**Background**
Many towns supply water at a higher pressure than taps, hoses and heaters in a house can stand. Plumbers need a pressure reducing valve for 1 inch copper service pipe. It is fitted where the main enters the house, in any position, indoors or outside.

**Goals**
- Accept supplies up to 400 psi (27.6 bar), and hold 1.5 times that without yielding.
- Let the outlet be set anywhere from 25 to 75 psi at any such supply. Leave the factory at 50 psi.
- Let a 100 psi change in supply move the outlet by no more than 10 psi.
- Pass 20 gpm (75 l/min) with the outlet no more than 20 psi below its no-flow pressure.
- When a heater drives the house pressure above the main's, let the water back to the main.
- Allow setting and locking with ordinary hand tools, and replacement of worn parts with the valve still in the pipe.

**Constraints**
- Solder sockets to ASME B16.18 for 28.58 mm copper tube. Soldering must not harm the valve.
- The same valve must also take 1-11.5 NPT male pipe.
- A 1/8-27 NPT gauge connection on the outlet side.
- At most 175 mm long over the solder ends, 120 mm above the pipe's axis and 60 mm below it. It must clear a wall 40 mm from the axis.
- It hangs in the pipe without a bracket: at most 1.6 kg.
- Drinking water up to 70 °C; lead-free metal wherever water touches. Rain must stay out of the adjustment.
- 60,000 a year, as a mid-priced trade product.
- The maker is a valve works. It cannot weave wire cloth, and it stocks no dezincification-resistant brass.

# The design

**What the valve has to withstand**

The pressure parts have to stand the full 400 psi (27.6 bar) supply, and 1.5 times that (41 bar) without yielding. There are two load cases:
- Normal: supply pressure at the inlet, 25 to 75 psi at the outlet.
- Fault: a leaking seat with no tap open, so the full 27.6 bar stands on both sides.

**Decisions**

1. **A spring against a diaphragm, acting directly on the valve.** A pilot valve would hold the outlet closer, but adds a second small valve and fine passages that clog. The diaphragm works on 36.5 mm, or 1046 mm². At 50 psi (0.345 MPa) it balances 360 N. At 25 mm effective diameter, seating errors would double and break the 10 psi limit. At 50 mm, the rim seal would grow from 48.2 to about 62 mm and the fault load on the cage from 5.0 to 8.3 kN.

2. **A balanced stem.** The seat bore is 15.5 mm, 189 mm². Unbalanced, a 27.6 bar supply would push on the disc with 521 N, which is 72 psi at the diaphragm. So the stem carries an O-ring in a 15.2 mm bore above the inlet, where supply pressure pushes the other way. The bores differ by only 7 mm².

3. **The works stand across the pipe.** From the holder's tail to the spring washer they are 94 mm long. Laid along the pipe, with 51 mm of tailpieces and 39 mm of pipe threads and recesses, they would need 184 mm. Upright, the body is 105 mm and the valve 156 mm long.

4. **A cartridge, not a seat cut in the body.** A worn seat in the casting would scrap the body. Here one moulded frame carries seat, stem bore, strainer and diaphragm, and lifts out once the cage is unscrewed. Its O-rings seal in bores of 48.2, 33.2 and 25.2 mm, each smaller than the one above. The frame is PPS with 40% glass, for hot water and steady load. In bronze, every groove and window would have to be cut.

5. **Water path.** Supply fills a ring chamber round the cartridge and passes inward through the strainer and four windows. It runs down round the stem, through the seat and up the side bulge to the outlet. The disc opens 3 mm, a gap of π × 15.5 × 3 = 146 mm². The narrowest place is the ring between the 9 mm stem waist and the 15.3 mm bore, about 120 mm². A 3 mm hole and a ring gallery bring outlet pressure under the diaphragm.

6. **Holding the cartridge down.** In the fault case water lifts it with 2.76 MPa × 1825 mm² = 5.0 kN. Rubber must not be the stop. A lip on the frame, outside the diaphragm's bead, bears on an acetal slip ring under the cage. The lip's 158 mm² then sees 32 MPa, and 48 MPa at 41 bar. Its height also sets the squeeze: 0.2 mm on the 1.1 mm diaphragm and 0.5 mm on the 2.5 mm bead. The slip ring lets the cage turn without twisting the rubber.

7. **The spring and its range.** The spring has 3.5 mm wire, is 24.5 mm across and 35.5 mm free, and has a rate of 51 N/mm. As the disc meets the seat at the factory setting it is 28.4 mm long: 7.1 × 51 = 360 N. The 3/8-16 screw moves 3.6 mm in 810°, which is 182 N or 25 psi each way. At 75 psi with the holder on its stop, the spring is 24.2 mm long against 18.4 mm solid. The screw's head stops on the lock nut half a turn later, at about 81 psi; the half turn is for the spring's tolerance. A headless screw with its nut off could run in 10 mm from the factory setting. There the spring is solid as the disc seats, and would hold the valve open and let full supply into the house.

8. **The way back to the main is inside the stem.** A separate relief line would need another body passage and another valve. Instead a rubber ball in the hollow stem is held on its seat by supply pressure. Higher house pressure pushes it off, and water returns through two cross holes.

9. **Unions at both ends.** Soldering on the body would heat rubber and plastic. The tailpieces are soldered away from the valve, then drawn up by nuts on the body's outer threads. The 1 NPT threads are inside the same ends. Each union O-ring sits in an undercut recess that keeps it in place while the union is open.

10. **Metals by wetness.** Body, stem, holder and support washer are phosphor bronze: lead-free, with no zinc to lose. The tailpieces are C260 brass, which is lead-free. The diaphragm keeps the cage dry, and the union nuts lie outside their O-rings, so these can be forged in leaded CW617N. The screw is free-cutting C360.

11. **The rating tag** hangs round the lock seal. Flat, it would reach 52 mm from the axis. Bent down 53°, it reaches 35 mm.

**Making 60,000 a year**

- Body: sand cast on one core with three prints, parted through both axes. Walls are 3.5 mm for the mass limit, with stock in the machined bores.
- Cage and union nuts: hot forged with draft, then turned and threaded.
- Tailpieces: turned from hollow bar. Screw and stem: turned from solid bar.
- Disc holder: cold headed, slotted, thread rolled.
- Frame, slip ring, lock seal and bypass spacer: injection moulded. Two slides form the frame's grooves and windows.
- Diaphragm: EPDM moulded under a preformed polyester cloth.
- Plate, spring washer, support washer and tag: blanked, and pressed or bent where needed. Valve disc: cut from EPDM sheet.
- Strainer: slotted stainless sheet, rolled and welded, since wire cloth cannot be woven here.
- Spring: coiled, with closed and ground ends.
- Bought: six O-rings, bypass ball, gauge plug, lock nut, M8 nut and lock washer.

**Assembly**

1. Put O-ring, ball and spacer on and into the stem.
2. Fit the frame's two upper O-rings, snap on the strainer, add the lower O-ring.
3. Insert the stem with its open end upward, so that ball and spacer stay in. Screw in the holder with its disc and thread locker.
4. Add support washer, diaphragm, plate, lock washer and nut, holding the stem by its flats.
5. Push the cartridge into the body. Add slip ring, spring and spring washer.
6. Tighten the cage to about 20 N m. With a friction factor of 0.2 that clamps with 20 / (0.2 × 0.0508) = 2.0 kN.
7. Run the lock nut up to the screw's head. Put lock seal and tag on the cage, drive the screw through them and fit the plug.
8. Test, set to 50 psi and lock. Add the unions.

**Check against the brief**

- Supply and 1.5 times proof: to be tested. The body's thinnest wetted wall, about 1.2 mm between O-ring recess and the root of the union thread, sees 4.14 × 20.8 / 1.2 = 72 MPa at 41 bar, below yield for cast phosphor bronze. The bulge's flat floor is worse: as a long clamped plate it sees 4.14 × 31² / (2 × 3.5²) = 162 MPa, over the yield of 130 to 150 MPa. Its boss and end walls help; unless a full calculation shows that they suffice, it must be thickened or ribbed.
- 25 to 75 psi: the spring covers it; the low end at high supply is to be tested. In a cage 2.5 mm shorter, with the washer on the roof, 63 N would still load the shut valve. I estimate that its lowest no-flow setting would be about 29 psi at 400 psi supply. The added height is in the hexagon, so that the cone clears the spring. The spring goes slack even with the holder on its stop (63 / 51 + 0.6 = 1.84 mm), with 0.66 mm over for tolerances. That leaves only the supply effect, about 4 × 5 = 20 psi at 400 psi.
- Supply effect: to be tested; estimated 5 psi per 100 psi.
- 20 gpm: to be tested; estimated fall 14 to 16 psi. The 120 mm² throat is the limit.
- Return to the main: to be tested. The ball has no spring and relies on flow to seat it, so the test must cover every mounting position.
- Hand tools and service in the pipe: met, with screwdriver and spanners.
- Factory setting of 50 psi: set on each valve at its test.
- Soldering: met, since the tailpieces are soldered away from the valve.
- Sockets: met, 28.7 mm across and 23.5 mm deep. 1 NPT and 1/8 NPT: met, with 17.5 and 8.8 mm of thread for make-ups of 16.8 and 6.9 mm.
- Length 156 mm of 175: met. Height 106 mm of 120 with the screw backed out to its lowest setting: met. Depth 51.5 mm of 60 to the bottom of the plug's head: met. Wall clearance, 35 mm needed of 40: met.
- Mass 1.37 kg of 1.6: met.
- Drinking water at 70 °C: to be tested; rubbers, plastics and thread locker need grades approved for it. Lead-free where wet: met, with phosphor bronze, C260, stainless steel and a lead-free plug. Rain: to be tested; the lock seal is squeezed round the screw.
- Cost: not costed. That and the works' capacity for 60,000 a year are to be worked out.

Weak spots, all still open:
- C260 tailpieces can lose zinc in aggressive water. They must change to phosphor bronze, unless the buyer, yet to be asked, rules such water out.
- The screw's stop needs the lock nut. The nut comes off only when the screw is out of the cage, but a screw put back without it can run in 5.6 mm further. That leaves the spring less than 0.1 mm from solid as the disc seats. A spring slightly longer when solid would hold the valve open and let full supply into the house. The screw needs a stop that works without the nut.
- The frame's 1.7 mm neck under the lip may see about 80 MPa in the fault case and 120 MPa at 41 bar. Its strength and creep at 70 °C are to be calculated, then proved by test.
- The cage's step clears the bowl by only 0.1 mm. At one end of the tolerances it seats before the lip is tight, and water can then lift the frame slightly. The step must sit higher, by the sum of the tolerances.

design.py (build123d, millimetres) builds the pieces and their assembly, and ends with product, the parts list, where each made piece names the folder of its shop programs. Its other words: bodies: what moves as one, the first standing still; joins: how the copies of a body hold; joints: a tree, each at 0 in the pose drawn; after: joints that move first; holds_by: the pair that keeps a setting, or hand, or load; stops: copies that meet at the end of a range; followers: pushed along until they touch; springs: their two ends; order: each copy with the way it comes from, and how far; show: about six seconds of the product at work; stands: false if it is held, hung or bolted down; mounted: what a wall, door or bench holds; comes_out: pulls right out; slack: loose by nature, but captive; slings: cloth or cord fast to two bodies; yearly: how many are made in a year; spec: the ratings, loads, sizes and flows of such a product. Part 1 of 2:

FILE: design.py
"""Water pressure reducing valve, 1 inch, with two solder unions. The water runs toward +x.

Heights ending in _Z count from the pipe's axis, with the valve at rest: dry, open and set to 50 psi.
"""
from functools import cache
from math import radians, sqrt, tan

from build123d import *


AXIS_HEIGHT = 51.5
TPI_16 = 25.4 / 16  # pitch of the screw, cage and union threads
FIT = 0.2  # play on the diameter of a moulded or punched piece
SQUEEZE, BEAD_SQUEEZE, DISC_SQUEEZE = 0.2, 0.5, 0.6  # about a fifth of the diaphragm, of its bead and of the valve disc
CORD, GLAND, GROOVE_W = 2, 1.6, 2.7  # O-rings of the cartridge
RIM_RING, UPPER_RING, LOWER_RING, STEM_RING = 44, 29, 21, 11.5  # their free bores: each is stretched 2 to 5 % in its groove

# Body, outside
INLET_X, OUTLET_X = -50, 55
BOWL_D, BOWL_TOP_Z, BOWL_BOTTOM_Z, BOWL_CHAMFER = 57, 38.5, 17, 1
BARREL_D, BARREL_BOTTOM_Z = 43.5, -31
BOSS_D, BOSS_Z = 16.3, -43
PORT_D, FLARE_L = 39, 3.5
BULGE_W, BULGE_X, BULGE_R = 38, 39.5, 10
CAST_DRAFT, CAST_EDGE, BLEND = 1.5, 3, 2
ARROW_X, ARROW_L, ARROW_HEAD, ARROW_W, ARROW_SHAFT, ARROW_RISE = -19, 13, 6, 7.5, 3, 0.8
SEAM_W, SEAM_RISE = 2.4, 0.25

# Body, inside
WALL, CORE_STOCK = 3.5, 1.5
CHAMBER_D, CHAMBER_TOP_Z, CHAMBER_FLOOR_Z = 34, 13, -6.5  # inlet ring chamber
PARTITION_D, PARTITION_Z = 40, -13
CAGE_THREAD, CAGE_MINOR, BOWL_THREAD_Z, RUN_OUT = 50.8, 49.2, 28.6, 2.6  # 2-16 UN
SHOULDER_Z, GALLERY_D, GALLERY_Z = 20.3, 44.4, 19.5  # the cartridge's seat, and the ring that joins sensing hole and vent
RIM_BORE, UPPER_BORE, LOWER_BORE = 48.2, 33.2, 25.2  # the three O-ring seats
LEAD_IN, LEAD_FLARE, LOWER_MOUTH_Z = 2.2, 0.8, -6.9  # 20 degree cones that gather the O-rings
GUIDE_D, GUIDE_Z, GUIDE_PAD_D, GUIDE_TOP_Z, GUIDE_CHAMFER = 10.5, -33, 18, -24.5, 1
SENSE_D, SENSE_X, SENSE_Z = 3, 20.5, 13
NPT_TAPER, NPT_HEIGHT = 1 / 16, 0.75  # ASME B1.20.1: on the diameter, and in pitches. The tapers are cut, but drawn plain at their small ends
PIPE_THREAD, PIPE_PITCH, PIPE_L = 33.12, 25.4 / 11.5, 17.5  # 1-11.5 NPT: major diameter at the mouth; a pipe makes up 16.8 deep
GAUGE_THREAD, GAUGE_PITCH, GAUGE_L = 10.2, 25.4 / 27, 8.8  # 1/8-27 NPT, likewise; a plug makes up 6.9 deep

# Unions
UNION_THREAD, UNION_MINOR, UNION_L = 46, 44.4, 9  # 1 13/16-16 UN
UNION_RING, UNION_CORD = 36, 2.5
RECESS_MOUTH, RECESS_D, RECESS_L = 40.2, 41.6, 2  # undercut: it keeps the O-ring while the union is open
NUT_AF, NUT_L, NUT_LIP, NUT_HOLE, NUT_CORNER, NUT_EDGE, NUT_DRAFT = 51, 15, 3, 41, 5, 1.5, 1.5
RELIEF_W, RELIEF_DEPTH = 2.5, 0.2
TAIL_D, TAIL_L, TAIL_COLLAR_D, TAIL_FILLET = 32.8, 25.5, 40.5, 1.5
TAIL_FLANGE_D, TAIL_FLANGE_L, TAIL_BORE = 44, 3.3, 26.5
SOCKET_D, SOCKET_L = 28.7, 23.5  # ASME B16.18 solder socket for 1 inch copper tube
BREAK, THREAD_CHAMFER, NUT_LEAD = 0.3, 1, 0.5

# Spring cage
FLANGE_D, FLANGE_Z, FLANGE_TOP_Z = 53.2, 39.3, 42.3
CAGE_STOP_D, CAGE_STOP_Z = 52.4, 38.6  # turned step under the flange: just clear of the bowl when the cartridge is clamped, it seats if the cage is forced on
HEX_AF, HEX_TOP_Z = 38.1, 49  # its height lets the spring go slack under the roof
CONE_D, CONE_ANGLE, CONE_TOP_Z, CONE_EDGE = 36.8, 10, 72.8, 4.5
NECK_D, NECK_Z = 14, 79.5
SKIRT_Z, SKIRT_BORE, SKIRT_TOP_Z, CAGE_RELIEF_D, CAGE_WALL = 29.3, 41.4, 35.5, 48.5, 2.3
FORGE_DRAFT = 3

# Adjustment
SCREW_D, SCREW_HEAD_D, SCREW_HEAD_L, SCREW_NECK_D, SCREW_NECK_L = 9.525, 12.7, 3, 7.3, 2  # 3/8-16 UNC, with a thread relief under the head
SCREW_TIP_D, SCREW_TIP_L, SLOT_W, SLOT_L = 3, 2.3, 1.2, 2
LOCK_AF, LOCK_H = 14.3, 5.6
SEAL_D, SEAL_H = 12.7, 5.2
SPRING_D, SPRING_WIRE, SPRING_COILS, SPRING_FREE, SPRING_L = 24.5, 3.5, 3.25, 35.5, 31.4  # 51 N/mm: 360 N as the disc meets the seat; it unloads before the washer meets the roof
WASHER_D, WASHER_T, DIMPLE = 22.5, 2.28, 2.4  # 13 gauge
PRESS_BEND = 2.5  # radius of a pressing's middle plane, in thicknesses
TURN_IN = 810  # degrees of the screw from 50 to 75 psi; as many the other way give 25 psi
TURN_STOP = 990  # here the screw's head stops on the lock nut, long before the spring is solid

# Rating tag
TAG_W, TAG_T, TAG_Z, TAG_CORNER = 21.5, 0.38, 83.1, 2
TAG_FRONT, TAG_BEND, TAG_ANGLE, TAG_LEG = 1.5, 7, 53, 43.8
TAG_HOLE, TAG_BACK, TAG_BACK_CORNER = 13.5, 9, 7

# Gauge plug
PLUG_AF, PLUG_CORNERS, PLUG_HEAD, PLUG_L, PLUG_NECK = 11.1, 12.5, 4, 10.5, 1.4

# Seat frame and strainer
FRAME_TOP_Z, FRAME_WALL, HUB_TOP_Z, DISH_Z = 26.8, 2.5, 23, 22.6
CLAMP_D, REBATE_D, REBATE_Z = 40.4, 43, 25.7  # the land that clamps the diaphragm, and the groove behind it for the bead
LIP_D, LIP_BORE, LIP_FOOT_Z = 48.8, 46.7, 26  # the lip round the bead bears on the slip ring: it holds the cartridge down and sets the squeeze
RIM_GROOVE_Z, UPPER_GROOVE_Z, LOWER_GROOVE_Z = 21.3, 13.9, -12  # lower flanks
STEM_BORE, SEAT_BORE, SEAT_Z, SEAT_LAND = 15.2, 15.5, -14.5, 0.6
NOTCHES, NOTCH_W, NOTCH_H = 4, 2.5, 0.7  # keep outlet pressure round the seat when the disc holder is on its stop
POST_W, WINDOW_TOP_Z, WINDOW_BOTTOM_Z = 3.4, 11, -4.8  # four windows between four posts
BARB_D, BARB_H, BARB_ANGLE = 26.4, 1.6, 16  # two barbs: the strainer goes oval over them and stays on the frame
VENT_D, VENT_X = 2, 18.4  # lets outlet pressure under the diaphragm
MOULD_DRAFT = 0.6
STRAINER_D, STRAINER_T, STRAINER_H, STRAINER_Z = 26.3, 0.3, 17.6, -5.7
MESH_W, MESH_L, MESH_AROUND, MESH_ROWS, MESH_STEP = 0.6, 3.5, 72, 4, 4  # slotted sheet with the openings of 30 mesh wire cloth

# Moving stack
STROKE = 3  # until the disc meets the seat
DIAPHRAGM_D, DIAPHRAGM_T, PLY_T, BEAD_W = 45.6, 1.1, 0.3, 0.9  # the thickness includes the fabric ply on the dry side
FOLD_INNER_D, FOLD_D, FOLD_OUTER_D, FOLD_RISE, FOLD_R = 32.5, 35, 40.4, 3.25, 1.5  # corners of the fold's middle line; it works on 36.5
SLIP_BORE, SLIP_EDGE = 41, 0.6
SUPPORT_D, SUPPORT_T = 22, 1.9
PLATE_D, PLATE_T, PLATE_RIM, PLATE_RIM_ANGLE = 32, 2.66, 2, 35  # 12 gauge, for the full inlet pressure under the diaphragm
LAND_D, LAND_Z, LAND_TOP_Z, STEM_GROOVE_Z = 14.9, 11.5, 17.5, 13.2
WAIST_D, FOOT_D, STEM_NECK_D, SPIGOT_D, COLLAR_D = 9, 11, 13.6, 12, 10
STUD_D, STUD_PITCH, STUD_Z, STUD_TOP_Z = 8, 1.25, 28.5, 42.5  # M8
FLATS_AF, FLATS_L = 6, 4.5  # a spanner holds the stem here while nut and disc holder are tightened
BALL_D, BALL_BORE, BALL_SEAT_Z, BALL_LIFT, BALL_SQUEEZE = 4.5, 5, 13.5, 1, 0.2  # thermal bypass, with a 90 degree seat
PILOT_D, PILOT_Z, CROSS_D, CROSS_UPPER_Z, CROSS_LOWER_Z = 2, 21, 2.5, 19.5, 5.5  # the seat's port, and the holes to outlet and inlet
DISC_D, DISC_HOLE, DISC_T, DISC_SPIGOT = 19, 8.2, 3, 8.5
HOLDER_D, HOLDER_FLOOR, HOLDER_SLOT_W, HOLDER_SLOT_L = 21.6, 2.5, 1.6, 8
HOLDER_TAIL_D, HOLDER_TAIL_Z = 10.2, -32.2  # out of reach of the gauge plug's whole shank
HOLDER_THREAD, HOLDER_PITCH, HOLDER_STUD_L, STEM_TAP_L = 6, 1, 9, 11  # M6
SPACER_D, SPACER_RIB = 4.7, 1.4
LOCK_WASHER_D, LOCK_WASHER_HOLE, LOCK_WASHER_T, STEM_NUT_AF, STEM_NUT_H = 12.7, 8.1, 2, 13, 6.8  # DIN 7980 and ISO 4032, M8

CAGE_TURN, LOCK_TURN, SCREW_TURN, PLUG_TURN, TAG_TURN, INLET_NUT_TURN, OUTLET_NUT_TURN = 5, 11, -55, 20, 249, -22.5, 14

# Worked out
DRILL_CONE = tan(radians(31))
RIM_ROOT, UPPER_ROOT, LOWER_ROOT, STEM_ROOT = (d - 2 * GLAND for d in (RIM_BORE, UPPER_BORE, LOWER_BORE, STEM_BORE))
PIPE_END, PIPE_SMALL = RECESS_L + PIPE_L, PIPE_THREAD - PIPE_L * NPT_TAPER  # the pipe thread's inner end: depth and major diameter
PIPE_MINOR = PIPE_SMALL - 2 * NPT_HEIGHT * PIPE_PITCH
PIPE_CORE = PIPE_MINOR - 2 * CORE_STOCK
PLUG_Z = PLUG_HEAD - AXIS_HEIGHT
PLUG_OUT = BOSS_Z - PLUG_Z  # the shank that stands out of the boss
GAUGE_SMALL = round(GAUGE_THREAD - GAUGE_L * NPT_TAPER, 1)
CAGE_ROOF_Z = CONE_TOP_Z - CAGE_WALL
NUT_TOP = TAIL_FLANGE_L + NUT_LIP
SLIP_Z = FRAME_TOP_Z + DIAPHRAGM_T - SQUEEZE
SUPPORT_TOP_Z = HUB_TOP_Z + SUPPORT_T
PLATE_Z = SUPPORT_TOP_Z + DIAPHRAGM_T - SQUEEZE
SPRING_Z = PLATE_Z + PLATE_T
SCREW_TIP_Z = SPRING_Z + SPRING_L + WASHER_T - DIMPLE
SCREW_TOP_Z = NECK_Z + SEAL_H + LOCK_H + TURN_STOP / 360 * TPI_16 + SCREW_HEAD_L
SCREW_L = SCREW_TOP_Z - SCREW_TIP_Z
DISC_TOP_Z, STOP_Z = SEAT_Z - STROKE, SEAT_Z + DISC_SQUEEZE  # the holder's rim, and the frame's face that stops it
DISC_Z, FOOT_Z = DISC_TOP_Z - DISC_T, DISC_TOP_Z - DISC_SQUEEZE
SPACER_Z = FOOT_Z + HOLDER_STUD_L
HOLDER_BLANK, HOLDER_THREAD_Z = HOLDER_THREAD - 0.65 * HOLDER_PITCH, FOOT_Z + HOLDER_PITCH  # a rolled thread stops short of the shoulder
BALL_Z = BALL_SEAT_Z + BALL_BORE / 2 - BALL_D / 2 * sqrt(2) - BALL_LIFT
SPACER_L = BALL_Z - BALL_D / 2 - SPACER_Z
PORTS = [Location((INLET_X, 0, 0), (0, -90, 0)), Location((OUTLET_X, 0, 0), (0, 90, 0))]  # z points out of the body
ON_FLOOR = (Align.CENTER, Align.CENTER, Align.MIN)


def outline(*corners):
    """A closed sketch through corners (u, v) or (u, v, radius)."""
    with BuildSketch() as sketch:
        with BuildLine():
            Polyline(*[c[:2] for c in corners], close=True)
        make_face()
        for u, v, radius in (c for c in corners if len(c) == 3):
            fillet(sketch.vertices().sort_by_distance((u, v, 0))[0], radius)
    return sketch.sketch


def revolved(*corners, axis=Axis.Z):
    """The solid of a half section in the XZ plane."""
    with BuildPart() as solid:
        with BuildSketch(Plane.XZ):
            add(outline(*corners))
        revolve(axis=axis)
    return solid.part


def formed(middle, thickness, radius):
    """A round piece of even thickness about a middle line of (r, z) with rounded bends."""
    with BuildPart() as solid:
        with BuildSketch(Plane.XZ):
            with BuildLine():
                FilletPolyline(*middle, radius=radius)
            trace(line_width=thickness)
        revolve(axis=Axis.Z)
    return solid.part


def creases(part):
    """The edges at which two faces meet at more than the angle of a parting line."""
    faces = {}
    for face in part.faces():
        for edge in face.edges():
            faces.setdefault(edge, []).append(face)
    return [e for e, f in faces.items() if len(f) == 2 and f[0].normal_at(e @ 0.5).get_angle(f[1].normal_at(e @ 0.5)) > 5]


def belly(wall=0):
    """The barrel and the outlet bulge below the pipe's axis, drafted from the XZ plane; with a wall, the room in them."""
    end, bottom = BULGE_X - wall, BARREL_BOTTOM_Z + wall
    with BuildPart() as side:
        with BuildSketch(Plane.XZ):
            add(outline((-BOWL_D, 0), (-BOWL_D, bottom), (end, bottom, BULGE_R - wall), (end, 0)))
        extrude(amount=BOWL_D / 2)
        draft([f for f in side.faces() if abs(f.normal_at().Y) < 0.1 and f.center().Z < -1 and f.center().X > -BOWL_D + 1], Plane.XZ, CAST_DRAFT)
        mirror(about=Plane.XZ)
    with BuildPart() as solid:
        with BuildSketch() as plan:
            Circle(BARREL_D / 2 - wall)
            Rectangle(BOWL_D, BULGE_W - 2 * wall, align=(Align.MIN, Align.CENTER))
            fillet(plan.vertices().filter_by_position(Axis.X, 1, BARREL_D / 2), CAST_EDGE)
        extrude(amount=BOSS_Z)
        add(side.part, mode=Mode.INTERSECT)
        fillet([e for e in creases(solid.part) if e.center().Z < -1], CAST_EDGE)
    return solid.part


@cache
def body_outside():
    """The casting's outer form. It parts in the XZ plane."""
    with BuildPart() as body:
        add(belly())
        add(revolved((0, 0), (BARREL_D / 2, 0), (BARREL_D / 2, BOWL_BOTTOM_Z, 2.5), (BOWL_D / 2, BOWL_BOTTOM_Z + 0.5, 1.5),
                     (BOWL_D / 2, BOWL_TOP_Z), (0, BOWL_TOP_Z)))
        add(revolved((INLET_X, 0), (INLET_X, UNION_THREAD / 2), (INLET_X + UNION_L, UNION_THREAD / 2),
                     (INLET_X + UNION_L + FLARE_L, PORT_D / 2, 2), (OUTLET_X - UNION_L - FLARE_L, PORT_D / 2, 2),
                     (OUTLET_X - UNION_L, UNION_THREAD / 2), (OUTLET_X, UNION_THREAD / 2), (OUTLET_X, 0), axis=Axis.X))
        fillet([e for e in creases(body.part) if -BOWL_D / 2 - 1 < e.center().X < BULGE_X + 1 and e.center().Z < BOWL_TOP_Z - 1], BLEND)
        add(revolved((0, BOSS_Z), (BOSS_D / 2, BOSS_Z, 1.5), (BOSS_D / 2, BARREL_BOTTOM_Z - 0.1, BLEND),
                     (BOSS_D / 2 + 2 * BLEND, BARREL_BOTTOM_Z + 0.6), (0, BARREL_BOTTOM_Z + 0.6)))
        with BuildPart():  # flow arrow
            with BuildSketch(Plane.XZ.offset(PORT_D / 2 - 1)):
                with Locations((ARROW_X, 0)):
                    Polygon((0, 0), (-ARROW_HEAD, ARROW_W / 2), (-ARROW_HEAD, ARROW_SHAFT / 2), (-ARROW_L, ARROW_SHAFT / 2),
                            (-ARROW_L, -ARROW_SHAFT / 2), (-ARROW_HEAD, -ARROW_SHAFT / 2), (-ARROW_HEAD, -ARROW_W / 2), align=None)
            extrude(amount=2, taper=10)
            Cylinder(PORT_D / 2 + ARROW_RISE, -2 * INLET_X, rotation=(0, 90, 0), mode=Mode.INTERSECT)
    return body.part


@cache
def body_passages(reach=1):
    """The cored waterways, which run on by reach past the three mouths."""
    bore, mouth = PORT_D / 2 - WALL, PIPE_CORE / 2
    with BuildPart() as outlet:
        add(belly(WALL))
        add(revolved((0, 0), (0, bore), (OUTLET_X - PIPE_END - 2.5, bore), (OUTLET_X - PIPE_END, mouth),
                     (OUTLET_X + reach, mouth), (OUTLET_X + reach, 0), axis=Axis.X))
        fillet([e for e in creases(outlet.part) if BARREL_D / 4 < e.center().X < BULGE_X - 1 and e.center().Z < -1], BLEND)
        add(revolved((0, PARTITION_Z), (PARTITION_D / 2, PARTITION_Z, CAST_EDGE), (PARTITION_D / 2, SHOULDER_Z), (0, SHOULDER_Z)), mode=Mode.SUBTRACT)
        fillet([e for e in creases(outlet.part) if e.center().X < PARTITION_D / 2 + 1 and not e.is_interior], BLEND)
        floor = BARREL_BOTTOM_Z + WALL
        add(revolved((0, GUIDE_TOP_Z), (GUIDE_PAD_D / 2 - 1, GUIDE_TOP_Z, BLEND), (GUIDE_PAD_D / 2 + 1.5, floor + 0.4, CAST_EDGE),
                     (GUIDE_PAD_D / 2 + 5, floor - 0.5), (0, floor - 0.5)), mode=Mode.SUBTRACT)
    with BuildPart() as core:
        add(revolved((0, 0), (0, bore), (INLET_X + PIPE_END + 1, bore, BLEND), (INLET_X + PIPE_END - 1.5, mouth),
                     (INLET_X - reach, mouth), (INLET_X - reach, 0), axis=Axis.X))
        with BuildSketch(Plane.XZ):  # the inlet narrows to the ring chamber's height
            ramp = -CHAMBER_D / 2 - WALL
            add(outline((ramp - 8, -PORT_D / 2), (0, -PORT_D / 2), (0, CHAMBER_FLOOR_Z), (ramp, CHAMBER_FLOOR_Z, 4)))
            add(outline((ramp - 8, PORT_D / 2), (ramp, CHAMBER_TOP_Z, 4), (0, CHAMBER_TOP_Z), (0, PORT_D / 2)))
        extrude(amount=PORT_D, both=True, mode=Mode.SUBTRACT)
        fillet([e for e in creases(core.part) if ramp - 8 < e.center().X < -1], CAST_EDGE)
        rim, upper, lower = (d / 2 - CORE_STOCK for d in (RIM_BORE, UPPER_BORE, LOWER_BORE))
        add(revolved((0, BOWL_TOP_Z + reach), (rim, BOWL_TOP_Z + reach), (rim, SHOULDER_Z + CORE_STOCK, CAST_EDGE),
                     (upper, SHOULDER_Z + CORE_STOCK, 4), (upper, CHAMBER_TOP_Z), (CHAMBER_D / 2, CHAMBER_TOP_Z, 1.5),
                     (CHAMBER_D / 2, CHAMBER_FLOOR_Z, 2.5), (lower, CHAMBER_FLOOR_Z, CAST_EDGE), (lower, PARTITION_Z - 1), (0, PARTITION_Z - 1)))
        add(outlet.part)
    return core.part


# The cartridge's stepped bore, from the bowl's mouth downward
CARTRIDGE_BORE = [
    (CAGE_MINOR / 2, BOWL_THREAD_Z - RUN_OUT), (RIM_BORE / 2, BOWL_THREAD_Z - RUN_OUT - 1.4), (RIM_BORE / 2, SHOULDER_Z),
    (UPPER_BORE / 2 + LEAD_FLARE, SHOULDER_Z), (UPPER_BORE / 2 + LEAD_FLARE, GALLERY_Z), (UPPER_BORE / 2, GALLERY_Z - LEAD_IN),
    (UPPER_BORE / 2, CHAMBER_TOP_Z - 2), (LOWER_BORE / 2 + LEAD_FLARE + 1.5, LOWER_MOUTH_Z + 1.5), (LOWER_BORE / 2 + LEAD_FLARE, LOWER_MOUTH_Z),
    (LOWER_BORE / 2, LOWER_MOUTH_Z - LEAD_IN), (LOWER_BORE / 2, PARTITION_Z - 1)]

def make_body():
    with BuildPart() as body:
        add(body_outside())
        chamfer(body.faces().sort_by(Axis.Z)[-1].edges(), BOWL_CHAMFER)
        chamfer(body.faces().sort_by(Axis.X)[0].edges() + body.faces().sort_by(Axis.X)[-1].edges(), THREAD_CHAMFER)
        for d, z0, z1, sides in ((BOWL_D, PORT_D / 2, BOWL_TOP_Z - BOWL_CHAMFER - 0.2, 2), (BARREL_D, BARREL_BOTTOM_Z + CAST_EDGE + 0.5, 1 - PORT_D / 2, 1),
                                 (BOSS_D, BOSS_Z + 2, BARREL_BOTTOM_Z + 1, 2)):  # the mould's seam, as fettled
            with BuildSketch(Plane.XY.offset(z0)):
                with PolarLocations(d / 2 + SEAM_RISE, sides, 180):
                    Polygon((0, 0), (-1, SEAM_W), (-1, -SEAM_W), align=None)
            extrude(amount=z1 - z0)
        add(body_passages(), mode=Mode.SUBTRACT)
        add(revolved((0, BOWL_TOP_Z), (CAGE_THREAD / 2, BOWL_TOP_Z), (CAGE_THREAD / 2, BOWL_THREAD_Z), (CAGE_MINOR / 2, BOWL_THREAD_Z),
                     *CARTRIDGE_BORE, (0, PARTITION_Z - 1)), mode=Mode.SUBTRACT)
        with Locations((0, 0, SHOULDER_Z)):
            Hole(GALLERY_D / 2, SHOULDER_Z - GALLERY_Z)
        add(revolved((0, GUIDE_TOP_Z + 1), (GUIDE_D / 2 + GUIDE_CHAMFER + 1, GUIDE_TOP_Z + 1), (GUIDE_D / 2, GUIDE_TOP_Z - GUIDE_CHAMFER),
                     (GUIDE_D / 2, GUIDE_Z), (GAUGE_SMALL / 2, GUIDE_Z - 0.1), (GAUGE_SMALL / 2, BOSS_Z), (0, BOSS_Z)),
            mode=Mode.SUBTRACT)  # the disc holder's guide and the gauge tapping
        with Locations(*PORTS):  # O-ring recess and pipe thread
            add(revolved((0, 0), (RECESS_MOUTH / 2, 0), (RECESS_D / 2, -RECESS_L, 0.4), (PIPE_THREAD / 2, -RECESS_L),
                         (PIPE_SMALL / 2, (PIPE_SMALL - PIPE_THREAD) / 2 - RECESS_L), (PIPE_SMALL / 2, -PIPE_END), (PIPE_MINOR / 2, -PIPE_END),
                         (PIPE_MINOR / 2, -PIPE_END - 2), (0, -PIPE_END - 2)), mode=Mode.SUBTRACT)
        with Locations((SENSE_X, 0, SENSE_Z)):  # sensing hole from the outlet
            add(revolved((0, -SENSE_D / 2 * DRILL_CONE), (SENSE_D / 2, 0), (SENSE_D / 2, BOWL_TOP_Z), (0, BOWL_TOP_Z)), mode=Mode.SUBTRACT)
    return body.part


def cone_radius(z):
    return CONE_D / 2 - (z - HEX_TOP_Z) * tan(radians(CONE_ANGLE))


def cage_forging(stock=0):
    """The cage before turning. The dies part at the flange's underside."""
    slope = tan(radians(FORGE_DRAFT))
    with BuildPart() as cage:
        with BuildSketch(Plane.XY.offset(FLANGE_TOP_Z - 1)) as flats:
            RegularPolygon(HEX_AF / 2 + slope, 6, major_radius=False)
            fillet(flats.vertices(), 4)
        extrude(amount=NECK_Z - SKIRT_Z, taper=FORGE_DRAFT)
        add(revolved((0, FLANGE_Z), (FLANGE_D / 2, FLANGE_Z), (FLANGE_D / 2, HEX_TOP_Z - 1), (CONE_D / 2, HEX_TOP_Z, BLEND),
                     (cone_radius(CONE_TOP_Z), CONE_TOP_Z, CONE_EDGE), (NECK_D / 2 + (NECK_Z - CONE_TOP_Z) * slope, CONE_TOP_Z, BLEND),
                     (NECK_D / 2 - stock * slope, NECK_Z + stock), (0, NECK_Z + stock)), mode=Mode.INTERSECT)
        fillet([e for e in creases(cage.part) if abs(e.center().Z - HEX_TOP_Z) < 1], 0.6)
        add(revolved((0, FLANGE_Z), (FLANGE_D / 2, FLANGE_Z), (FLANGE_D / 2 - (FLANGE_TOP_Z - FLANGE_Z) * slope, FLANGE_TOP_Z, 1.2), (0, FLANGE_TOP_Z)))
        skirt = CAGE_THREAD / 2 + stock
        add(revolved((0, SKIRT_Z - stock), (skirt, SKIRT_Z - stock), (skirt + (FLANGE_Z - SKIRT_Z + stock) * slope, FLANGE_Z), (0, FLANGE_Z)))
        fillet([e for e in creases(cage.part) if abs(e.center().Z - FLANGE_TOP_Z) < 0.1], 1)
        mouth, lean = SKIRT_BORE / 2, tan(radians(FORGE_DRAFT + 2))
        add(revolved((0, SKIRT_Z - stock), (mouth + stock * lean, SKIRT_Z - stock), (mouth - (SKIRT_TOP_Z - SKIRT_Z) * lean, SKIRT_TOP_Z, 3),
                     (HEX_AF / 2 - CAGE_WALL, FLANGE_TOP_Z - 1, 3), (cone_radius(CAGE_ROOF_Z) - CAGE_WALL, CAGE_ROOF_Z, 1.2),
                     (0, CAGE_ROOF_Z)), mode=Mode.SUBTRACT)
    return cage.part


def make_cage():
    with BuildPart() as cage:
        add(cage_forging())
        with Locations((0, 0, CAGE_STOP_Z)):
            add(flat_ring(CAGE_STOP_D, CAGE_RELIEF_D, FLANGE_Z - CAGE_STOP_Z))
        add(revolved((CAGE_THREAD / 2 - THREAD_CHAMFER, SKIRT_Z), (FLANGE_D, SKIRT_Z), (FLANGE_D, FLANGE_Z), (CAGE_STOP_D / 2, FLANGE_Z),
                     (CAGE_STOP_D / 2, CAGE_STOP_Z), (CAGE_RELIEF_D / 2, CAGE_STOP_Z), (CAGE_RELIEF_D / 2, CAGE_STOP_Z - RELIEF_W),
                     (CAGE_THREAD / 2, CAGE_STOP_Z - RELIEF_W), (CAGE_THREAD / 2, SKIRT_Z + THREAD_CHAMFER)), mode=Mode.SUBTRACT)
        with Locations((0, 0, NECK_Z)):
            Hole(SCREW_D / 2)
    return cage.part


def nut_forging(stock=0):
    """The union nut before turning; z = 0 is the body's end face. The dies part at the open end."""
    mouth, lean = NUT_TOP - NUT_L, tan(radians(FORGE_DRAFT + 2))
    with BuildPart() as nut:
        with BuildSketch(Plane.XY.offset(mouth - stock)) as flats:
            RegularPolygon(NUT_AF / 2 + stock * tan(radians(NUT_DRAFT)), 8, major_radius=False)
            fillet(flats.vertices(), NUT_CORNER)
        extrude(amount=NUT_L + stock, taper=NUT_DRAFT)
        fillet(nut.faces().sort_by(Axis.Z)[-1].edges(), NUT_EDGE)
        bore, hole = UNION_MINOR / 2 - 0.5, NUT_HOLE / 2 - 1.5
        add(revolved((0, mouth - stock), (bore, mouth - stock), (bore - (NUT_L - NUT_LIP) * lean, TAIL_FLANGE_L - 1, 1), (hole, TAIL_FLANGE_L - 1),
                     (hole + (NUT_LIP + 1) * lean, NUT_TOP), (0, NUT_TOP)), mode=Mode.SUBTRACT)
    return nut.part


NUT_CHAMFER = [(NUT_AF / 2 - 0.5, NUT_TOP - NUT_L), (NUT_AF / 2 + 3, NUT_TOP - NUT_L + 2)]  # across the corners at the open end


def make_union_nut():
    mouth, relief = NUT_TOP - NUT_L, UNION_THREAD / 2 + RELIEF_DEPTH
    with BuildPart() as nut:
        add(nut_forging())
        add(revolved((0, mouth), (UNION_THREAD / 2 + NUT_LEAD, mouth), (UNION_THREAD / 2, mouth + NUT_LEAD),
                     (UNION_THREAD / 2, TAIL_FLANGE_L - RELIEF_W), (relief, TAIL_FLANGE_L - RELIEF_W), (relief, TAIL_FLANGE_L),
                     (NUT_HOLE / 2, TAIL_FLANGE_L), (NUT_HOLE / 2, NUT_TOP), (0, NUT_TOP)), mode=Mode.SUBTRACT)
        add(revolved(*NUT_CHAMFER, (NUT_CHAMFER[1][0], mouth)), mode=Mode.SUBTRACT)
    return nut.part


# Turned outlines, from the free end toward the chuck
TAIL_OUTSIDE = [(TAIL_D / 2 - BREAK, TAIL_L), (TAIL_D / 2, TAIL_L - BREAK), (TAIL_D / 2, NUT_TOP + 0.2, TAIL_FILLET),
                (TAIL_COLLAR_D / 2, NUT_TOP + 0.2, 0.5), (TAIL_COLLAR_D / 2, TAIL_FLANGE_L), (TAIL_FLANGE_D / 2, TAIL_FLANGE_L)]
TAIL_INSIDE = [(SOCKET_D / 2 + BREAK, TAIL_L), (SOCKET_D / 2, TAIL_L - BREAK), (SOCKET_D / 2, TAIL_L - SOCKET_L), (TAIL_BORE / 2, TAIL_L - SOCKET_L)]
SCREW_TIP = [(SCREW_TIP_D / 2, 0), (SCREW_D / 2, SCREW_TIP_L)]
SCREW_END = [(SCREW_HEAD_D / 2 - 0.5, SCREW_L), (SCREW_HEAD_D / 2, SCREW_L - 0.5), (SCREW_HEAD_D / 2, SCREW_L - SCREW_HEAD_L),
             (SCREW_NECK_D / 2, SCREW_L - SCREW_HEAD_L), (SCREW_NECK_D / 2, SCREW_L - SCREW_HEAD_L - SCREW_NECK_L),
             (SCREW_D / 2, SCREW_L - SCREW_HEAD_L - SCREW_NECK_L - 0.7)]


def make_tailpiece():
    with BuildPart() as tail:
        add(revolved(*TAIL_OUTSIDE, (TAIL_FLANGE_D / 2, 0), (TAIL_BORE / 2, 0), *TAIL_INSIDE[::-1]))
        chamfer(tail.faces().sort_by(Axis.Z)[0].edges(), BREAK)
    return tail.part


def make_screw():
    with BuildPart() as screw:
        add(revolved((0, 0), *SCREW_TIP, *SCREW_END[::-1], (0, SCREW_L)))
        with Locations((0, 0, SCREW_L - SLOT_L)):
            Box(SCREW_HEAD_D + 1, SLOT_W, SLOT_L, align=ON_FLOOR, mode=Mode.SUBTRACT)
    return screw.part


def hexagon(across, height, bore=0):
    """A nut or a screw's head, its corners chamfered at 30 degrees."""
    drop = across * 0.2 * tan(radians(30))
    with BuildPart() as nut:
        with BuildSketch():
            RegularPolygon(across / 2, 6, major_radius=False)
        extrude(amount=height)
        add(revolved((bore / 2, 0), (across * 0.48, 0), (across * 0.68, drop), (across * 0.68, height - drop), (across * 0.48, height),
                     (bore / 2, height)), mode=Mode.INTERSECT)
    return nut.part


def make_lock_nut():
    return hexagon(LOCK_AF, LOCK_H, SCREW_D)


def make_stem_nut():
    return hexagon(STEM_NUT_AF, STEM_NUT_H, STUD_D)


def make_plug():
    root, tip = GAUGE_THREAD / 2, GAUGE_SMALL / 2
    with BuildPart() as plug:
        with Locations((0, 0, -PLUG_HEAD)):
            add(hexagon(PLUG_AF, PLUG_HEAD))
        Cylinder(PLUG_CORNERS / 2, PLUG_L, mode=Mode.INTERSECT)
        add(revolved((0, 0), (root - 0.6, 0), (root - 0.6, PLUG_NECK - 0.6), (root + 0.1, PLUG_NECK), (root, PLUG_OUT), (tip, PLUG_OUT),
                     (tip, PLUG_L - 0.5), (tip - 0.5, PLUG_L), (0, PLUG_L)))
    return plug.part


def flat_ring(outer, inner, thickness):
    with BuildPart() as ring:
        with BuildSketch():
            Circle(outer / 2)
            Circle(inner / 2, mode=Mode.SUBTRACT)
        extrude(amount=thickness)
    return ring.part


def make_lock_seal():
    lean = SEAL_H * tan(radians(MOULD_DRAFT))
    return revolved((SCREW_D / 2 + lean, 0), (SEAL_D / 2, 0), (SEAL_D / 2 - lean, SEAL_H), (SCREW_D / 2, SEAL_H))


def make_slip_ring():
    outer, top = CAGE_MINOR / 2 - FIT, SKIRT_Z - SLIP_Z
    return revolved((SLIP_BORE / 2, 0, SLIP_EDGE), (outer, 0), (outer, top), (SLIP_BORE / 2, top))


def make_support_washer():
    return flat_ring(SUPPORT_D, SPIGOT_D + FIT, SUPPORT_T)


def make_disc():
    return flat_ring(DISC_D, DISC_HOLE, DISC_T)


def make_spring():
    return flat_ring(SPRING_D, SPRING_D - 2 * SPRING_WIRE, SPRING_L)


def make_lock_washer():
    with BuildPart() as washer:
        add(flat_ring(LOCK_WASHER_D, LOCK_WASHER_HOLE, LOCK_WASHER_T))
        with Locations(Location((LOCK_WASHER_D / 2, 0, LOCK_WASHER_T / 2), (30, 0, 0))):
            Box(LOCK_WASHER_D / 2, 0.35, 4 * LOCK_WASHER_T, mode=Mode.SUBTRACT)
    return washer.part


def make_o_ring(bore, cord=CORD):
    """An O-ring as fitted."""
    with BuildPart() as ring:
        Torus((bore + cord) / 2, cord / 2)
    return ring.part


def make_ball():
    with BuildPart() as ball:
        Sphere(BALL_D / 2)
    return ball.part


# Middle lines of the two pressings and the diaphragm
WASHER_LINE = [(0, WASHER_T / 2 - DIMPLE), (2.8, WASHER_T / 2 - DIMPLE), (6.9, WASHER_T / 2), (WASHER_D / 2, WASHER_T / 2)]
PLATE_LINE = [(0, PLATE_T / 2), (PLATE_D / 2 - PLATE_RIM, PLATE_T / 2), (PLATE_D / 2 + PLATE_RIM, PLATE_T / 2 + 2 * PLATE_RIM * tan(radians(PLATE_RIM_ANGLE)))]
CENTRE_Z, RIM_Z = (SUPPORT_TOP_Z + PLATE_Z) / 2, (FRAME_TOP_Z + SLIP_Z) / 2
DIAPHRAGM_LINE = [(COLLAR_D / 2, CENTRE_Z), (FOLD_INNER_D / 2, CENTRE_Z), (FOLD_D / 2, RIM_Z + FOLD_RISE), (FOLD_OUTER_D / 2, RIM_Z), (DIAPHRAGM_D / 2, RIM_Z)]


def make_spring_washer():
    return formed(WASHER_LINE, WASHER_T, PRESS_BEND * WASHER_T)


def make_plate():
    with BuildPart() as plate:
        add(formed(PLATE_LINE, PLATE_T, PRESS_BEND * PLATE_T))
        Cylinder(PLATE_D / 2, PLATE_D, mode=Mode.INTERSECT)
        Hole((STUD_D + FIT) / 2)
    return plate.part


def make_ply():
    """The fabric that carries the pressure across the fold. Its edge is turned down round the bead."""
    skins = formed(DIAPHRAGM_LINE, DIAPHRAGM_T, FOLD_R) - formed(DIAPHRAGM_LINE, DIAPHRAGM_T - 2 * PLY_T, FOLD_R)
    with BuildPart() as ply:
        add(skins.solids().sort_by(Axis.Z)[-1])
        with Locations((0, 0, CENTRE_Z + DIAPHRAGM_T / 2 - PLY_T)):
            add(flat_ring(DIAPHRAGM_D, DIAPHRAGM_D - 2 * PLY_T, RIM_Z - CENTRE_Z))
    return ply.part


def make_diaphragm():
    edge, crest_z = DIAPHRAGM_D / 2 - PLY_T, REBATE_Z - BEAD_SQUEEZE + SQUEEZE / 2
    with BuildPart() as diaphragm:
        add(formed(DIAPHRAGM_LINE, DIAPHRAGM_T, FOLD_R))
        add(make_ply(), mode=Mode.SUBTRACT)
        add(revolved((edge - BEAD_W, RIM_Z), (edge - BEAD_W, crest_z, 0.3), (edge, crest_z, 0.3), (edge, RIM_Z)))  # bead: it seals and anchors the rim
    return diaphragm.part


def groove(bore, z):
    """The corners of an O-ring groove in the frame, from below."""
    land, root = (bore - FIT) / 2, bore / 2 - GLAND
    return [(land, z - 0.1), (root, z, 0.3), (root, z + GROOVE_W, 0.3), (land, z + GROOVE_W + 0.1)]


def frame_sections():
    """The seat frame's outline from the seat up to the rim, and from there down to the seat on the inside."""
    lean = tan(radians(MOULD_DRAFT))
    rim, upper, lower, bore = (RIM_BORE - FIT) / 2, (UPPER_BORE - FIT) / 2, (LOWER_BORE - FIT) / 2, STEM_BORE / 2
    pocket_z, sleeve, sleeve_z = WINDOW_TOP_Z + FRAME_WALL, STRAINER_D / 2 - STRAINER_T - 0.05, STRAINER_Z + STRAINER_H + 0.1
    outside = [(SEAT_BORE / 2 + SEAT_LAND, SEAT_Z), (SEAT_BORE / 2 + SEAT_LAND + 0.5, STOP_Z), (lower - 0.6, STOP_Z), (lower, STOP_Z + 0.8),
               *groove(LOWER_BORE, LOWER_GROOVE_Z), (lower, WINDOW_TOP_Z - 2), (sleeve, WINDOW_TOP_Z - 1), (sleeve, sleeve_z),
               (upper - 0.7, sleeve_z + 0.2), (upper, sleeve_z + 0.9), *groove(UPPER_BORE, UPPER_GROOVE_Z), (upper, SHOULDER_Z - 0.3, 0.6),
               (GALLERY_D / 2, SHOULDER_Z), (rim, SHOULDER_Z), *groove(RIM_BORE, RIM_GROOVE_Z), (rim, LIP_FOOT_Z - 1.1),
               (LIP_D / 2, LIP_FOOT_Z), (LIP_D / 2, SLIP_Z)]
    inside = [(LIP_BORE / 2, SLIP_Z), (LIP_BORE / 2 - 0.05, REBATE_Z, 0.3), (REBATE_D / 2 + 0.05, REBATE_Z, 0.3),
              (REBATE_D / 2, FRAME_TOP_Z, 0.3), (CLAMP_D / 2, FRAME_TOP_Z, 0.5), (CLAMP_D / 2 - 0.2, DISH_Z, 0.5),
              (UPPER_ROOT / 2 - FRAME_WALL + 0.8, DISH_Z, 1), (UPPER_ROOT / 2 - FRAME_WALL, pocket_z, 0.6), (bore + FRAME_WALL, pocket_z, 0.6),
              (bore + FRAME_WALL - 0.2, HUB_TOP_Z), (bore + 0.6, HUB_TOP_Z), (bore + 0.05, HUB_TOP_Z - 1.5),
              (bore + 0.05 - (HUB_TOP_Z - WINDOW_TOP_Z) * lean, WINDOW_TOP_Z - 1.5), (SEAT_BORE / 2, SEAT_Z)]
    return outside, inside

def make_frame():
    outside, inside = frame_sections()
    with BuildPart() as window:
        with BuildSketch(Plane.XZ.offset(POST_W / 2)):
            with Locations((POST_W / 2, WINDOW_BOTTOM_Z)):
                Rectangle(LOWER_BORE / 2, WINDOW_TOP_Z - WINDOW_BOTTOM_Z, align=Align.MIN)
        extrude(amount=LOWER_BORE / 2, taper=-1)
        fillet(window.edges(), 1)
        mirror(about=Plane.XZ)
        mirror(about=Plane.YZ)
    with BuildPart() as frame:
        add(revolved(*outside, *inside))
        add(window.part, mode=Mode.SUBTRACT)
        foot, top = (LOWER_BORE - FIT) / 2, STRAINER_Z - 0.1
        with BuildSketch(*[Plane.XZ.rotated((0, 0, side - BARB_ANGLE / 2)) for side in (0, 180)]):
            add(outline((foot - 1, top), (BARB_D / 2, top - 0.05), (BARB_D / 2, top - 0.4), (foot, top - BARB_H), (foot - 1, top - BARB_H)))
        revolve(axis=Axis.Z, revolution_arc=BARB_ANGLE)
        with BuildSketch(Plane.XY.offset(STOP_Z)):
            with PolarLocations(SEAT_BORE / 2 + SEAT_LAND + 0.6, NOTCHES, 45):
                Rectangle(FRAME_WALL + 2, NOTCH_W, align=(Align.MIN, Align.CENTER))
        extrude(amount=NOTCH_H, taper=10, mode=Mode.SUBTRACT)
        with Locations((VENT_X, 0, HUB_TOP_Z)):
            Hole(VENT_D / 2)
    return frame.part

def mesh_slots():
    """(Degrees from the seam, height) of the strainer's slots."""
    return [(360 / MESH_AROUND * k, STRAINER_H / 2 + (row - (MESH_ROWS - 1) / 2) * MESH_STEP) for row in range(MESH_ROWS) for k in range(1, MESH_AROUND)]


def make_strainer():
    with BuildPart() as slot:
        with BuildSketch(Plane.YZ.offset(STRAINER_D / 2)):
            SlotOverall(MESH_L, MESH_W, rotation=90)
        extrude(amount=2 * STRAINER_T, both=True)
    with BuildPart() as strainer:
        add(flat_ring(STRAINER_D, STRAINER_D - 2 * STRAINER_T, STRAINER_H))
        with Locations(*[Location((0, 0, z), (0, 0, angle)) for angle, z in mesh_slots()]):
            add(slot.part, mode=Mode.SUBTRACT)
    return strainer.part


# The stem's outline above and below the O-ring land
STEM_UPPER = [(STUD_D / 2 - 0.8, STUD_TOP_Z), (STUD_D / 2, STUD_TOP_Z - 0.8), (STUD_D / 2, PLATE_Z), (COLLAR_D / 2, PLATE_Z),
              (COLLAR_D / 2, SUPPORT_TOP_Z), (SPIGOT_D / 2, SUPPORT_TOP_Z), (SPIGOT_D / 2, HUB_TOP_Z), (STEM_NECK_D / 2, HUB_TOP_Z),
              (STEM_NECK_D / 2, LAND_TOP_Z + 0.5), (LAND_D / 2, LAND_TOP_Z - 0.5)]
STEM_LOWER = [(FOOT_D / 2, FOOT_Z), (FOOT_D / 2, FOOT_Z + 1), (WAIST_D / 2, FOOT_Z + 3), (WAIST_D / 2, LAND_Z - 2), (LAND_D / 2, LAND_Z)]


def make_stem():
    with BuildPart() as stem:
        add(revolved((0, STUD_TOP_Z), *STEM_UPPER, *STEM_LOWER[::-1], (0, FOOT_Z)))
        with Locations((0, 0, STEM_GROOVE_Z)):
            add(flat_ring(STEM_BORE, STEM_ROOT, GROOVE_W), mode=Mode.SUBTRACT)
        add(revolved((0, FOOT_Z), (HOLDER_THREAD / 2, FOOT_Z), (HOLDER_THREAD / 2, FOOT_Z + STEM_TAP_L), (BALL_BORE / 2, FOOT_Z + STEM_TAP_L),
                     (BALL_BORE / 2, BALL_SEAT_Z), (PILOT_D / 2, BALL_SEAT_Z + (BALL_BORE - PILOT_D) / 2), (PILOT_D / 2, PILOT_Z),
                     (0, PILOT_Z + PILOT_D / 2 * DRILL_CONE)), mode=Mode.SUBTRACT)
        with Locations((0, 0, CROSS_UPPER_Z), (0, 0, CROSS_LOWER_Z)):
            Cylinder(CROSS_D / 2, STEM_BORE, rotation=(90, 0, 0), mode=Mode.SUBTRACT)
        with BuildSketch(Plane.XY.offset(STUD_TOP_Z)):
            with GridLocations(0, FLATS_AF + STUD_D, 1, 2):
                Rectangle(STUD_D, STUD_D)
        extrude(amount=-FLATS_L, mode=Mode.SUBTRACT)
    return stem.part


def holder_section(stud=HOLDER_THREAD):
    tail, under_z = HOLDER_TAIL_D / 2, DISC_Z - HOLDER_FLOOR
    return [(0, HOLDER_TAIL_Z), (tail - GUIDE_CHAMFER, HOLDER_TAIL_Z), (tail, HOLDER_TAIL_Z + GUIDE_CHAMFER), (tail, under_z - 1.2), (tail + 1.2, under_z),
            (HOLDER_D / 2 - 0.8, under_z), (HOLDER_D / 2, under_z + 0.8), (HOLDER_D / 2, DISC_TOP_Z), (DISC_D / 2, DISC_TOP_Z), (DISC_D / 2, DISC_Z),
            (DISC_SPIGOT / 2, DISC_Z), (DISC_SPIGOT / 2, FOOT_Z), (HOLDER_BLANK / 2, FOOT_Z), (HOLDER_BLANK / 2, HOLDER_THREAD_Z),
            (stud / 2, HOLDER_THREAD_Z + 0.1), (stud / 2, SPACER_Z - 0.6), (HOLDER_THREAD / 2 - 0.7, SPACER_Z), (0, SPACER_Z)]


def make_holder():
    with BuildPart() as holder:
        add(revolved(*holder_section()))
        with Locations((0, 0, HOLDER_TAIL_Z)):  # screwdriver slot; it also opens the gauge tapping
            Box(HOLDER_D, HOLDER_SLOT_W, HOLDER_SLOT_L, align=ON_FLOOR, mode=Mode.SUBTRACT)
    return holder.part


def make_spacer():
    with BuildPart() as spacer:
        with BuildSketch():
            Rectangle(SPACER_D, SPACER_RIB)
            Rectangle(SPACER_RIB, SPACER_D)
            Circle(SPACER_D / 2, mode=Mode.INTERSECT)
        extrude(amount=SPACER_L, taper=MOULD_DRAFT)
    return spacer.part


def make_tag():
    middle = TAG_BEND + TAG_T / 2
    with BuildPart() as tag:
        with BuildSketch(Plane.XZ):
            with BuildLine():
                flat = Line((-TAG_BACK, TAG_T / 2), (TAG_FRONT, TAG_T / 2))
                bend = JernArc(flat @ 1, flat % 1, middle, -TAG_ANGLE)
                PolarLine(bend @ 1, TAG_LEG, -TAG_ANGLE)
            trace(line_width=TAG_T)
        extrude(amount=TAG_W / 2, both=True)
        short = tag.edges().filter_by(lambda e: abs(e.length - TAG_T) < 0.01).sort_by(Axis.X)
        fillet(short[:2], TAG_BACK_CORNER)
        fillet(short[-2:], TAG_CORNER)
        Hole(TAG_HOLE / 2)
    return tag.part


def at(z=0, turn=0):
    """A place on the valve's upright axis."""
    return Location((0, 0, AXIS_HEIGHT + z), (0, 0, turn))


if __name__ == "__main__":
    union_nut, tailpiece, union_ring = make_union_nut(), make_tailpiece(), make_o_ring(UNION_RING, UNION_CORD)
    assembly = Compound(children=[
        at() * make_body(),  # Body-1
        at(0, CAGE_TURN) * make_cage(),  # Spring cage-1
        *[at() * port * Rot(Z=turn) * union_nut for port, turn in zip(PORTS, (INLET_NUT_TURN, OUTLET_NUT_TURN))],  # Union nut
        *[at() * port * tailpiece for port in PORTS],  # Tailpiece
        *[at() * port * Pos(Z=-RECESS_L / 2) * union_ring for port in PORTS],  # Union O-ring
        at(PLUG_Z, PLUG_TURN) * make_plug(),  # Gauge plug-1
        at(SCREW_TIP_Z, SCREW_TURN) * make_screw(),  # Adjusting screw-1
        at(NECK_Z + SEAL_H, LOCK_TURN) * make_lock_nut(),  # Lock nut-1
        at(NECK_Z) * make_lock_seal(),  # Lock seal-1
        at(TAG_Z, TAG_TURN) * make_tag(),  # Rating tag-1
        at(SPRING_Z + SPRING_L) * make_spring_washer(),  # Spring washer-1
        at(SPRING_Z) * make_spring(),  # Spring-1
        at(SLIP_Z) * make_slip_ring(),  # Slip ring-1
        at() * make_diaphragm(),  # Diaphragm-1
        at() * make_ply(),  # Diaphragm fabric-1
        at(0, 45) * make_frame(),  # Seat frame-1
        at(STRAINER_Z, 45) * make_strainer(),  # Strainer-1
        at(RIM_GROOVE_Z + GROOVE_W / 2) * make_o_ring(RIM_ROOT),  # Rim O-ring-1
        at(UPPER_GROOVE_Z + GROOVE_W / 2) * make_o_ring(UPPER_ROOT),  # Upper O-ring-1
        at(LOWER_GROOVE_Z + GROOVE_W / 2) * make_o_ring(LOWER_ROOT),  # Lower O-ring-1
        at() * make_stem(),  # Stem-1
        at(STEM_GROOVE_Z + GROOVE_W / 2) * make_o_ring(STEM_ROOT),  # Stem O-ring-1
        at(HUB_TOP_Z) * make_support_washer(),  # Support washer-1
        at(PLATE_Z) * make_plate(),  # Diaphragm plate-1
        at(SPRING_Z) * make_lock_washer(),  # Lock washer-1
        at(SPRING_Z + LOCK_WASHER_T) * make_stem_nut(),  # Stem nut-1
        at(DISC_Z) * make_disc(),  # Valve disc-1
        at() * make_holder(),  # Disc holder-1
        at(SPACER_Z, 45) * make_spacer(),  # Bypass spacer-1
        at(BALL_Z) * make_ball(),  # Bypass ball-1
    ])


def thread(male, d, pitch, start, end, along=(0, 0, 1)):
    return {"male": male, "d": d, "pitch": pitch, "from": [start * a for a in along], "to": [end * a for a in along]}


def pipe_thread(male, d, pitch, start, end, along=(0, 0, 1)):
    return {**thread(male, round(d, 2), pitch, start, end, along), "taper": "1:16"}


def o_ring(bore, cord=CORD):
    return {"bought": f"ORING {bore}x{cord}", "material": "rubber EPDM", "finish": "black rubber"}


def point(z, x=0):
    return [x, 0, AXIS_HEIGHT + z]


UP, DOWN, ALONG = [0, 0, 1], [0, 0, -1], [1, 0, 0]
SHUT, CHECKED, SLACKENED = STROKE + DISC_SQUEEZE, BALL_LIFT + BALL_SQUEEZE, TURN_STOP  # disc holder on its stop, ball seated, lock nut up against the screw's head
WASHER_RISE = CAGE_ROOF_Z - WASHER_T - SPRING_L - SPRING_Z
SCREW_OFF = 8700  # degrees: the screw drawn out by its length, with the lock nut on it
product = {
    "name": "Water pressure reducing valve, 1 inch, double solder union",
    "yearly": 60000,
    "pieces": {
        "Body": {"folder": "body", "material": "phosphor bronze", "finish": "bronze", "threads": [
            thread(False, CAGE_THREAD, TPI_16, BOWL_THREAD_Z, BOWL_TOP_Z), pipe_thread(False, GAUGE_SMALL, GAUGE_PITCH, BOSS_Z, BOSS_Z + GAUGE_L),
            thread(True, UNION_THREAD, TPI_16, INLET_X, INLET_X + UNION_L, ALONG), thread(True, UNION_THREAD, TPI_16, OUTLET_X - UNION_L, OUTLET_X, ALONG),
            pipe_thread(False, PIPE_SMALL, PIPE_PITCH, INLET_X + RECESS_L, INLET_X + PIPE_END, ALONG),
            pipe_thread(False, PIPE_SMALL, PIPE_PITCH, OUTLET_X - RECESS_L, OUTLET_X - PIPE_END, ALONG)]},
        "Spring cage": {"folder": "cage", "material": "brass CW617N", "finish": "brass", "threads": [
            thread(True, CAGE_THREAD, TPI_16, SKIRT_Z, CAGE_STOP_Z - RELIEF_W), thread(False, SCREW_D, TPI_16, CAGE_ROOF_Z, NECK_Z)]},
        "Union nut": {"folder": "union_nut", "material": "brass CW617N", "finish": "brass", "threads": [
            thread(False, UNION_THREAD, TPI_16, NUT_TOP - NUT_L, TAIL_FLANGE_L - RELIEF_W)]},
        "Tailpiece": {"folder": "tailpiece", "material": "brass C260", "finish": "brass"},
        "Adjusting screw": {"folder": "screw", "material": "brass C360", "finish": "brass", "threads": [
            thread(True, SCREW_D, TPI_16, 0, SCREW_L - SCREW_HEAD_L - SCREW_NECK_L)]},
        "Lock seal": {"folder": "lock_seal", "material": "PA6", "finish": "#e6d8c3 plastic"},
        "Rating tag": {"folder": "tag", "material": "aluminium 3003-H14", "finish": "#009a55 paint"},
        "Spring washer": {"folder": "spring_washer", "material": "structural steel S355", "finish": "zinc steel"},
        "Spring": {"folder": "spring", "material": "spring steel", "finish": "blackened steel"},
        "Slip ring": {"folder": "slip_ring", "material": "acetal (POM)", "finish": "white plastic"},
        "Diaphragm": {"folder": "diaphragm", "material": "rubber EPDM", "finish": "black rubber"},
        "Diaphragm fabric": {"folder": "ply", "material": "fabric", "finish": "grey fabric"},
        "Seat frame": {"folder": "frame", "material": "PPS-GF40", "finish": "#d9d4c7 plastic"},
        "Strainer": {"folder": "strainer", "material": "stainless steel 304", "finish": "stainless steel"},
        "Stem": {"folder": "stem", "material": "phosphor bronze", "finish": "bronze", "threads": [
            thread(True, STUD_D, STUD_PITCH, STUD_Z, STUD_TOP_Z), thread(False, HOLDER_THREAD, HOLDER_PITCH, FOOT_Z, FOOT_Z + STEM_TAP_L)]},
        "Support washer": {"folder": "support_washer", "material": "phosphor bronze", "finish": "bronze"},
        "Diaphragm plate": {"folder": "plate", "material": "structural steel S355", "finish": "zinc steel"},
        "Valve disc": {"folder": "disc", "material": "rubber EPDM", "finish": "black rubber"},
        "Disc holder": {"folder": "holder", "material": "phosphor bronze", "finish": "bronze", "threads": [
            thread(True, HOLDER_THREAD, HOLDER_PITCH, HOLDER_THREAD_Z, SPACER_Z)]},
        "Bypass spacer": {"folder": "spacer", "material": "acetal (POM)", "finish": "white plastic"},
        "Bypass ball": {"bought": f"EPDM ball {BALL_D} mm, 90 Shore A", "material": "rubber EPDM", "finish": "black rubber", "grams": 0.06},
        # The plug is made up two turns past hand tight, with pipe sealant
        "Gauge plug": {"bought": "hex head pipe plug 1/8-27 NPT, lead-free brass", "material": "brass", "finish": "brass", "grams": 10,
                       "threads": [pipe_thread(True, GAUGE_SMALL, GAUGE_PITCH, PLUG_OUT, PLUG_L)]},
        "Lock nut": {"bought": "hex jam nut 3/8-16 UNC, zinc plated", "material": "zinc steel", "finish": "zinc steel", "grams": 4.5,
                     "threads": [thread(False, SCREW_D, TPI_16, 0, LOCK_H)]},
        "Stem nut": {"bought": "ISO4032 M8"},
        "Lock washer": {"bought": "spring lock washer M8, DIN 7980, square section, 8.1 x 12.7 x 2", "material": "zinc steel", "finish": "zinc steel", "grams": 1},
        "Union O-ring": o_ring(UNION_RING, UNION_CORD),
        "Rim O-ring": o_ring(RIM_RING),
        "Upper O-ring": o_ring(UPPER_RING),
        "Lower O-ring": o_ring(LOWER_RING),
        "Stem O-ring": o_ring(STEM_RING),
    },
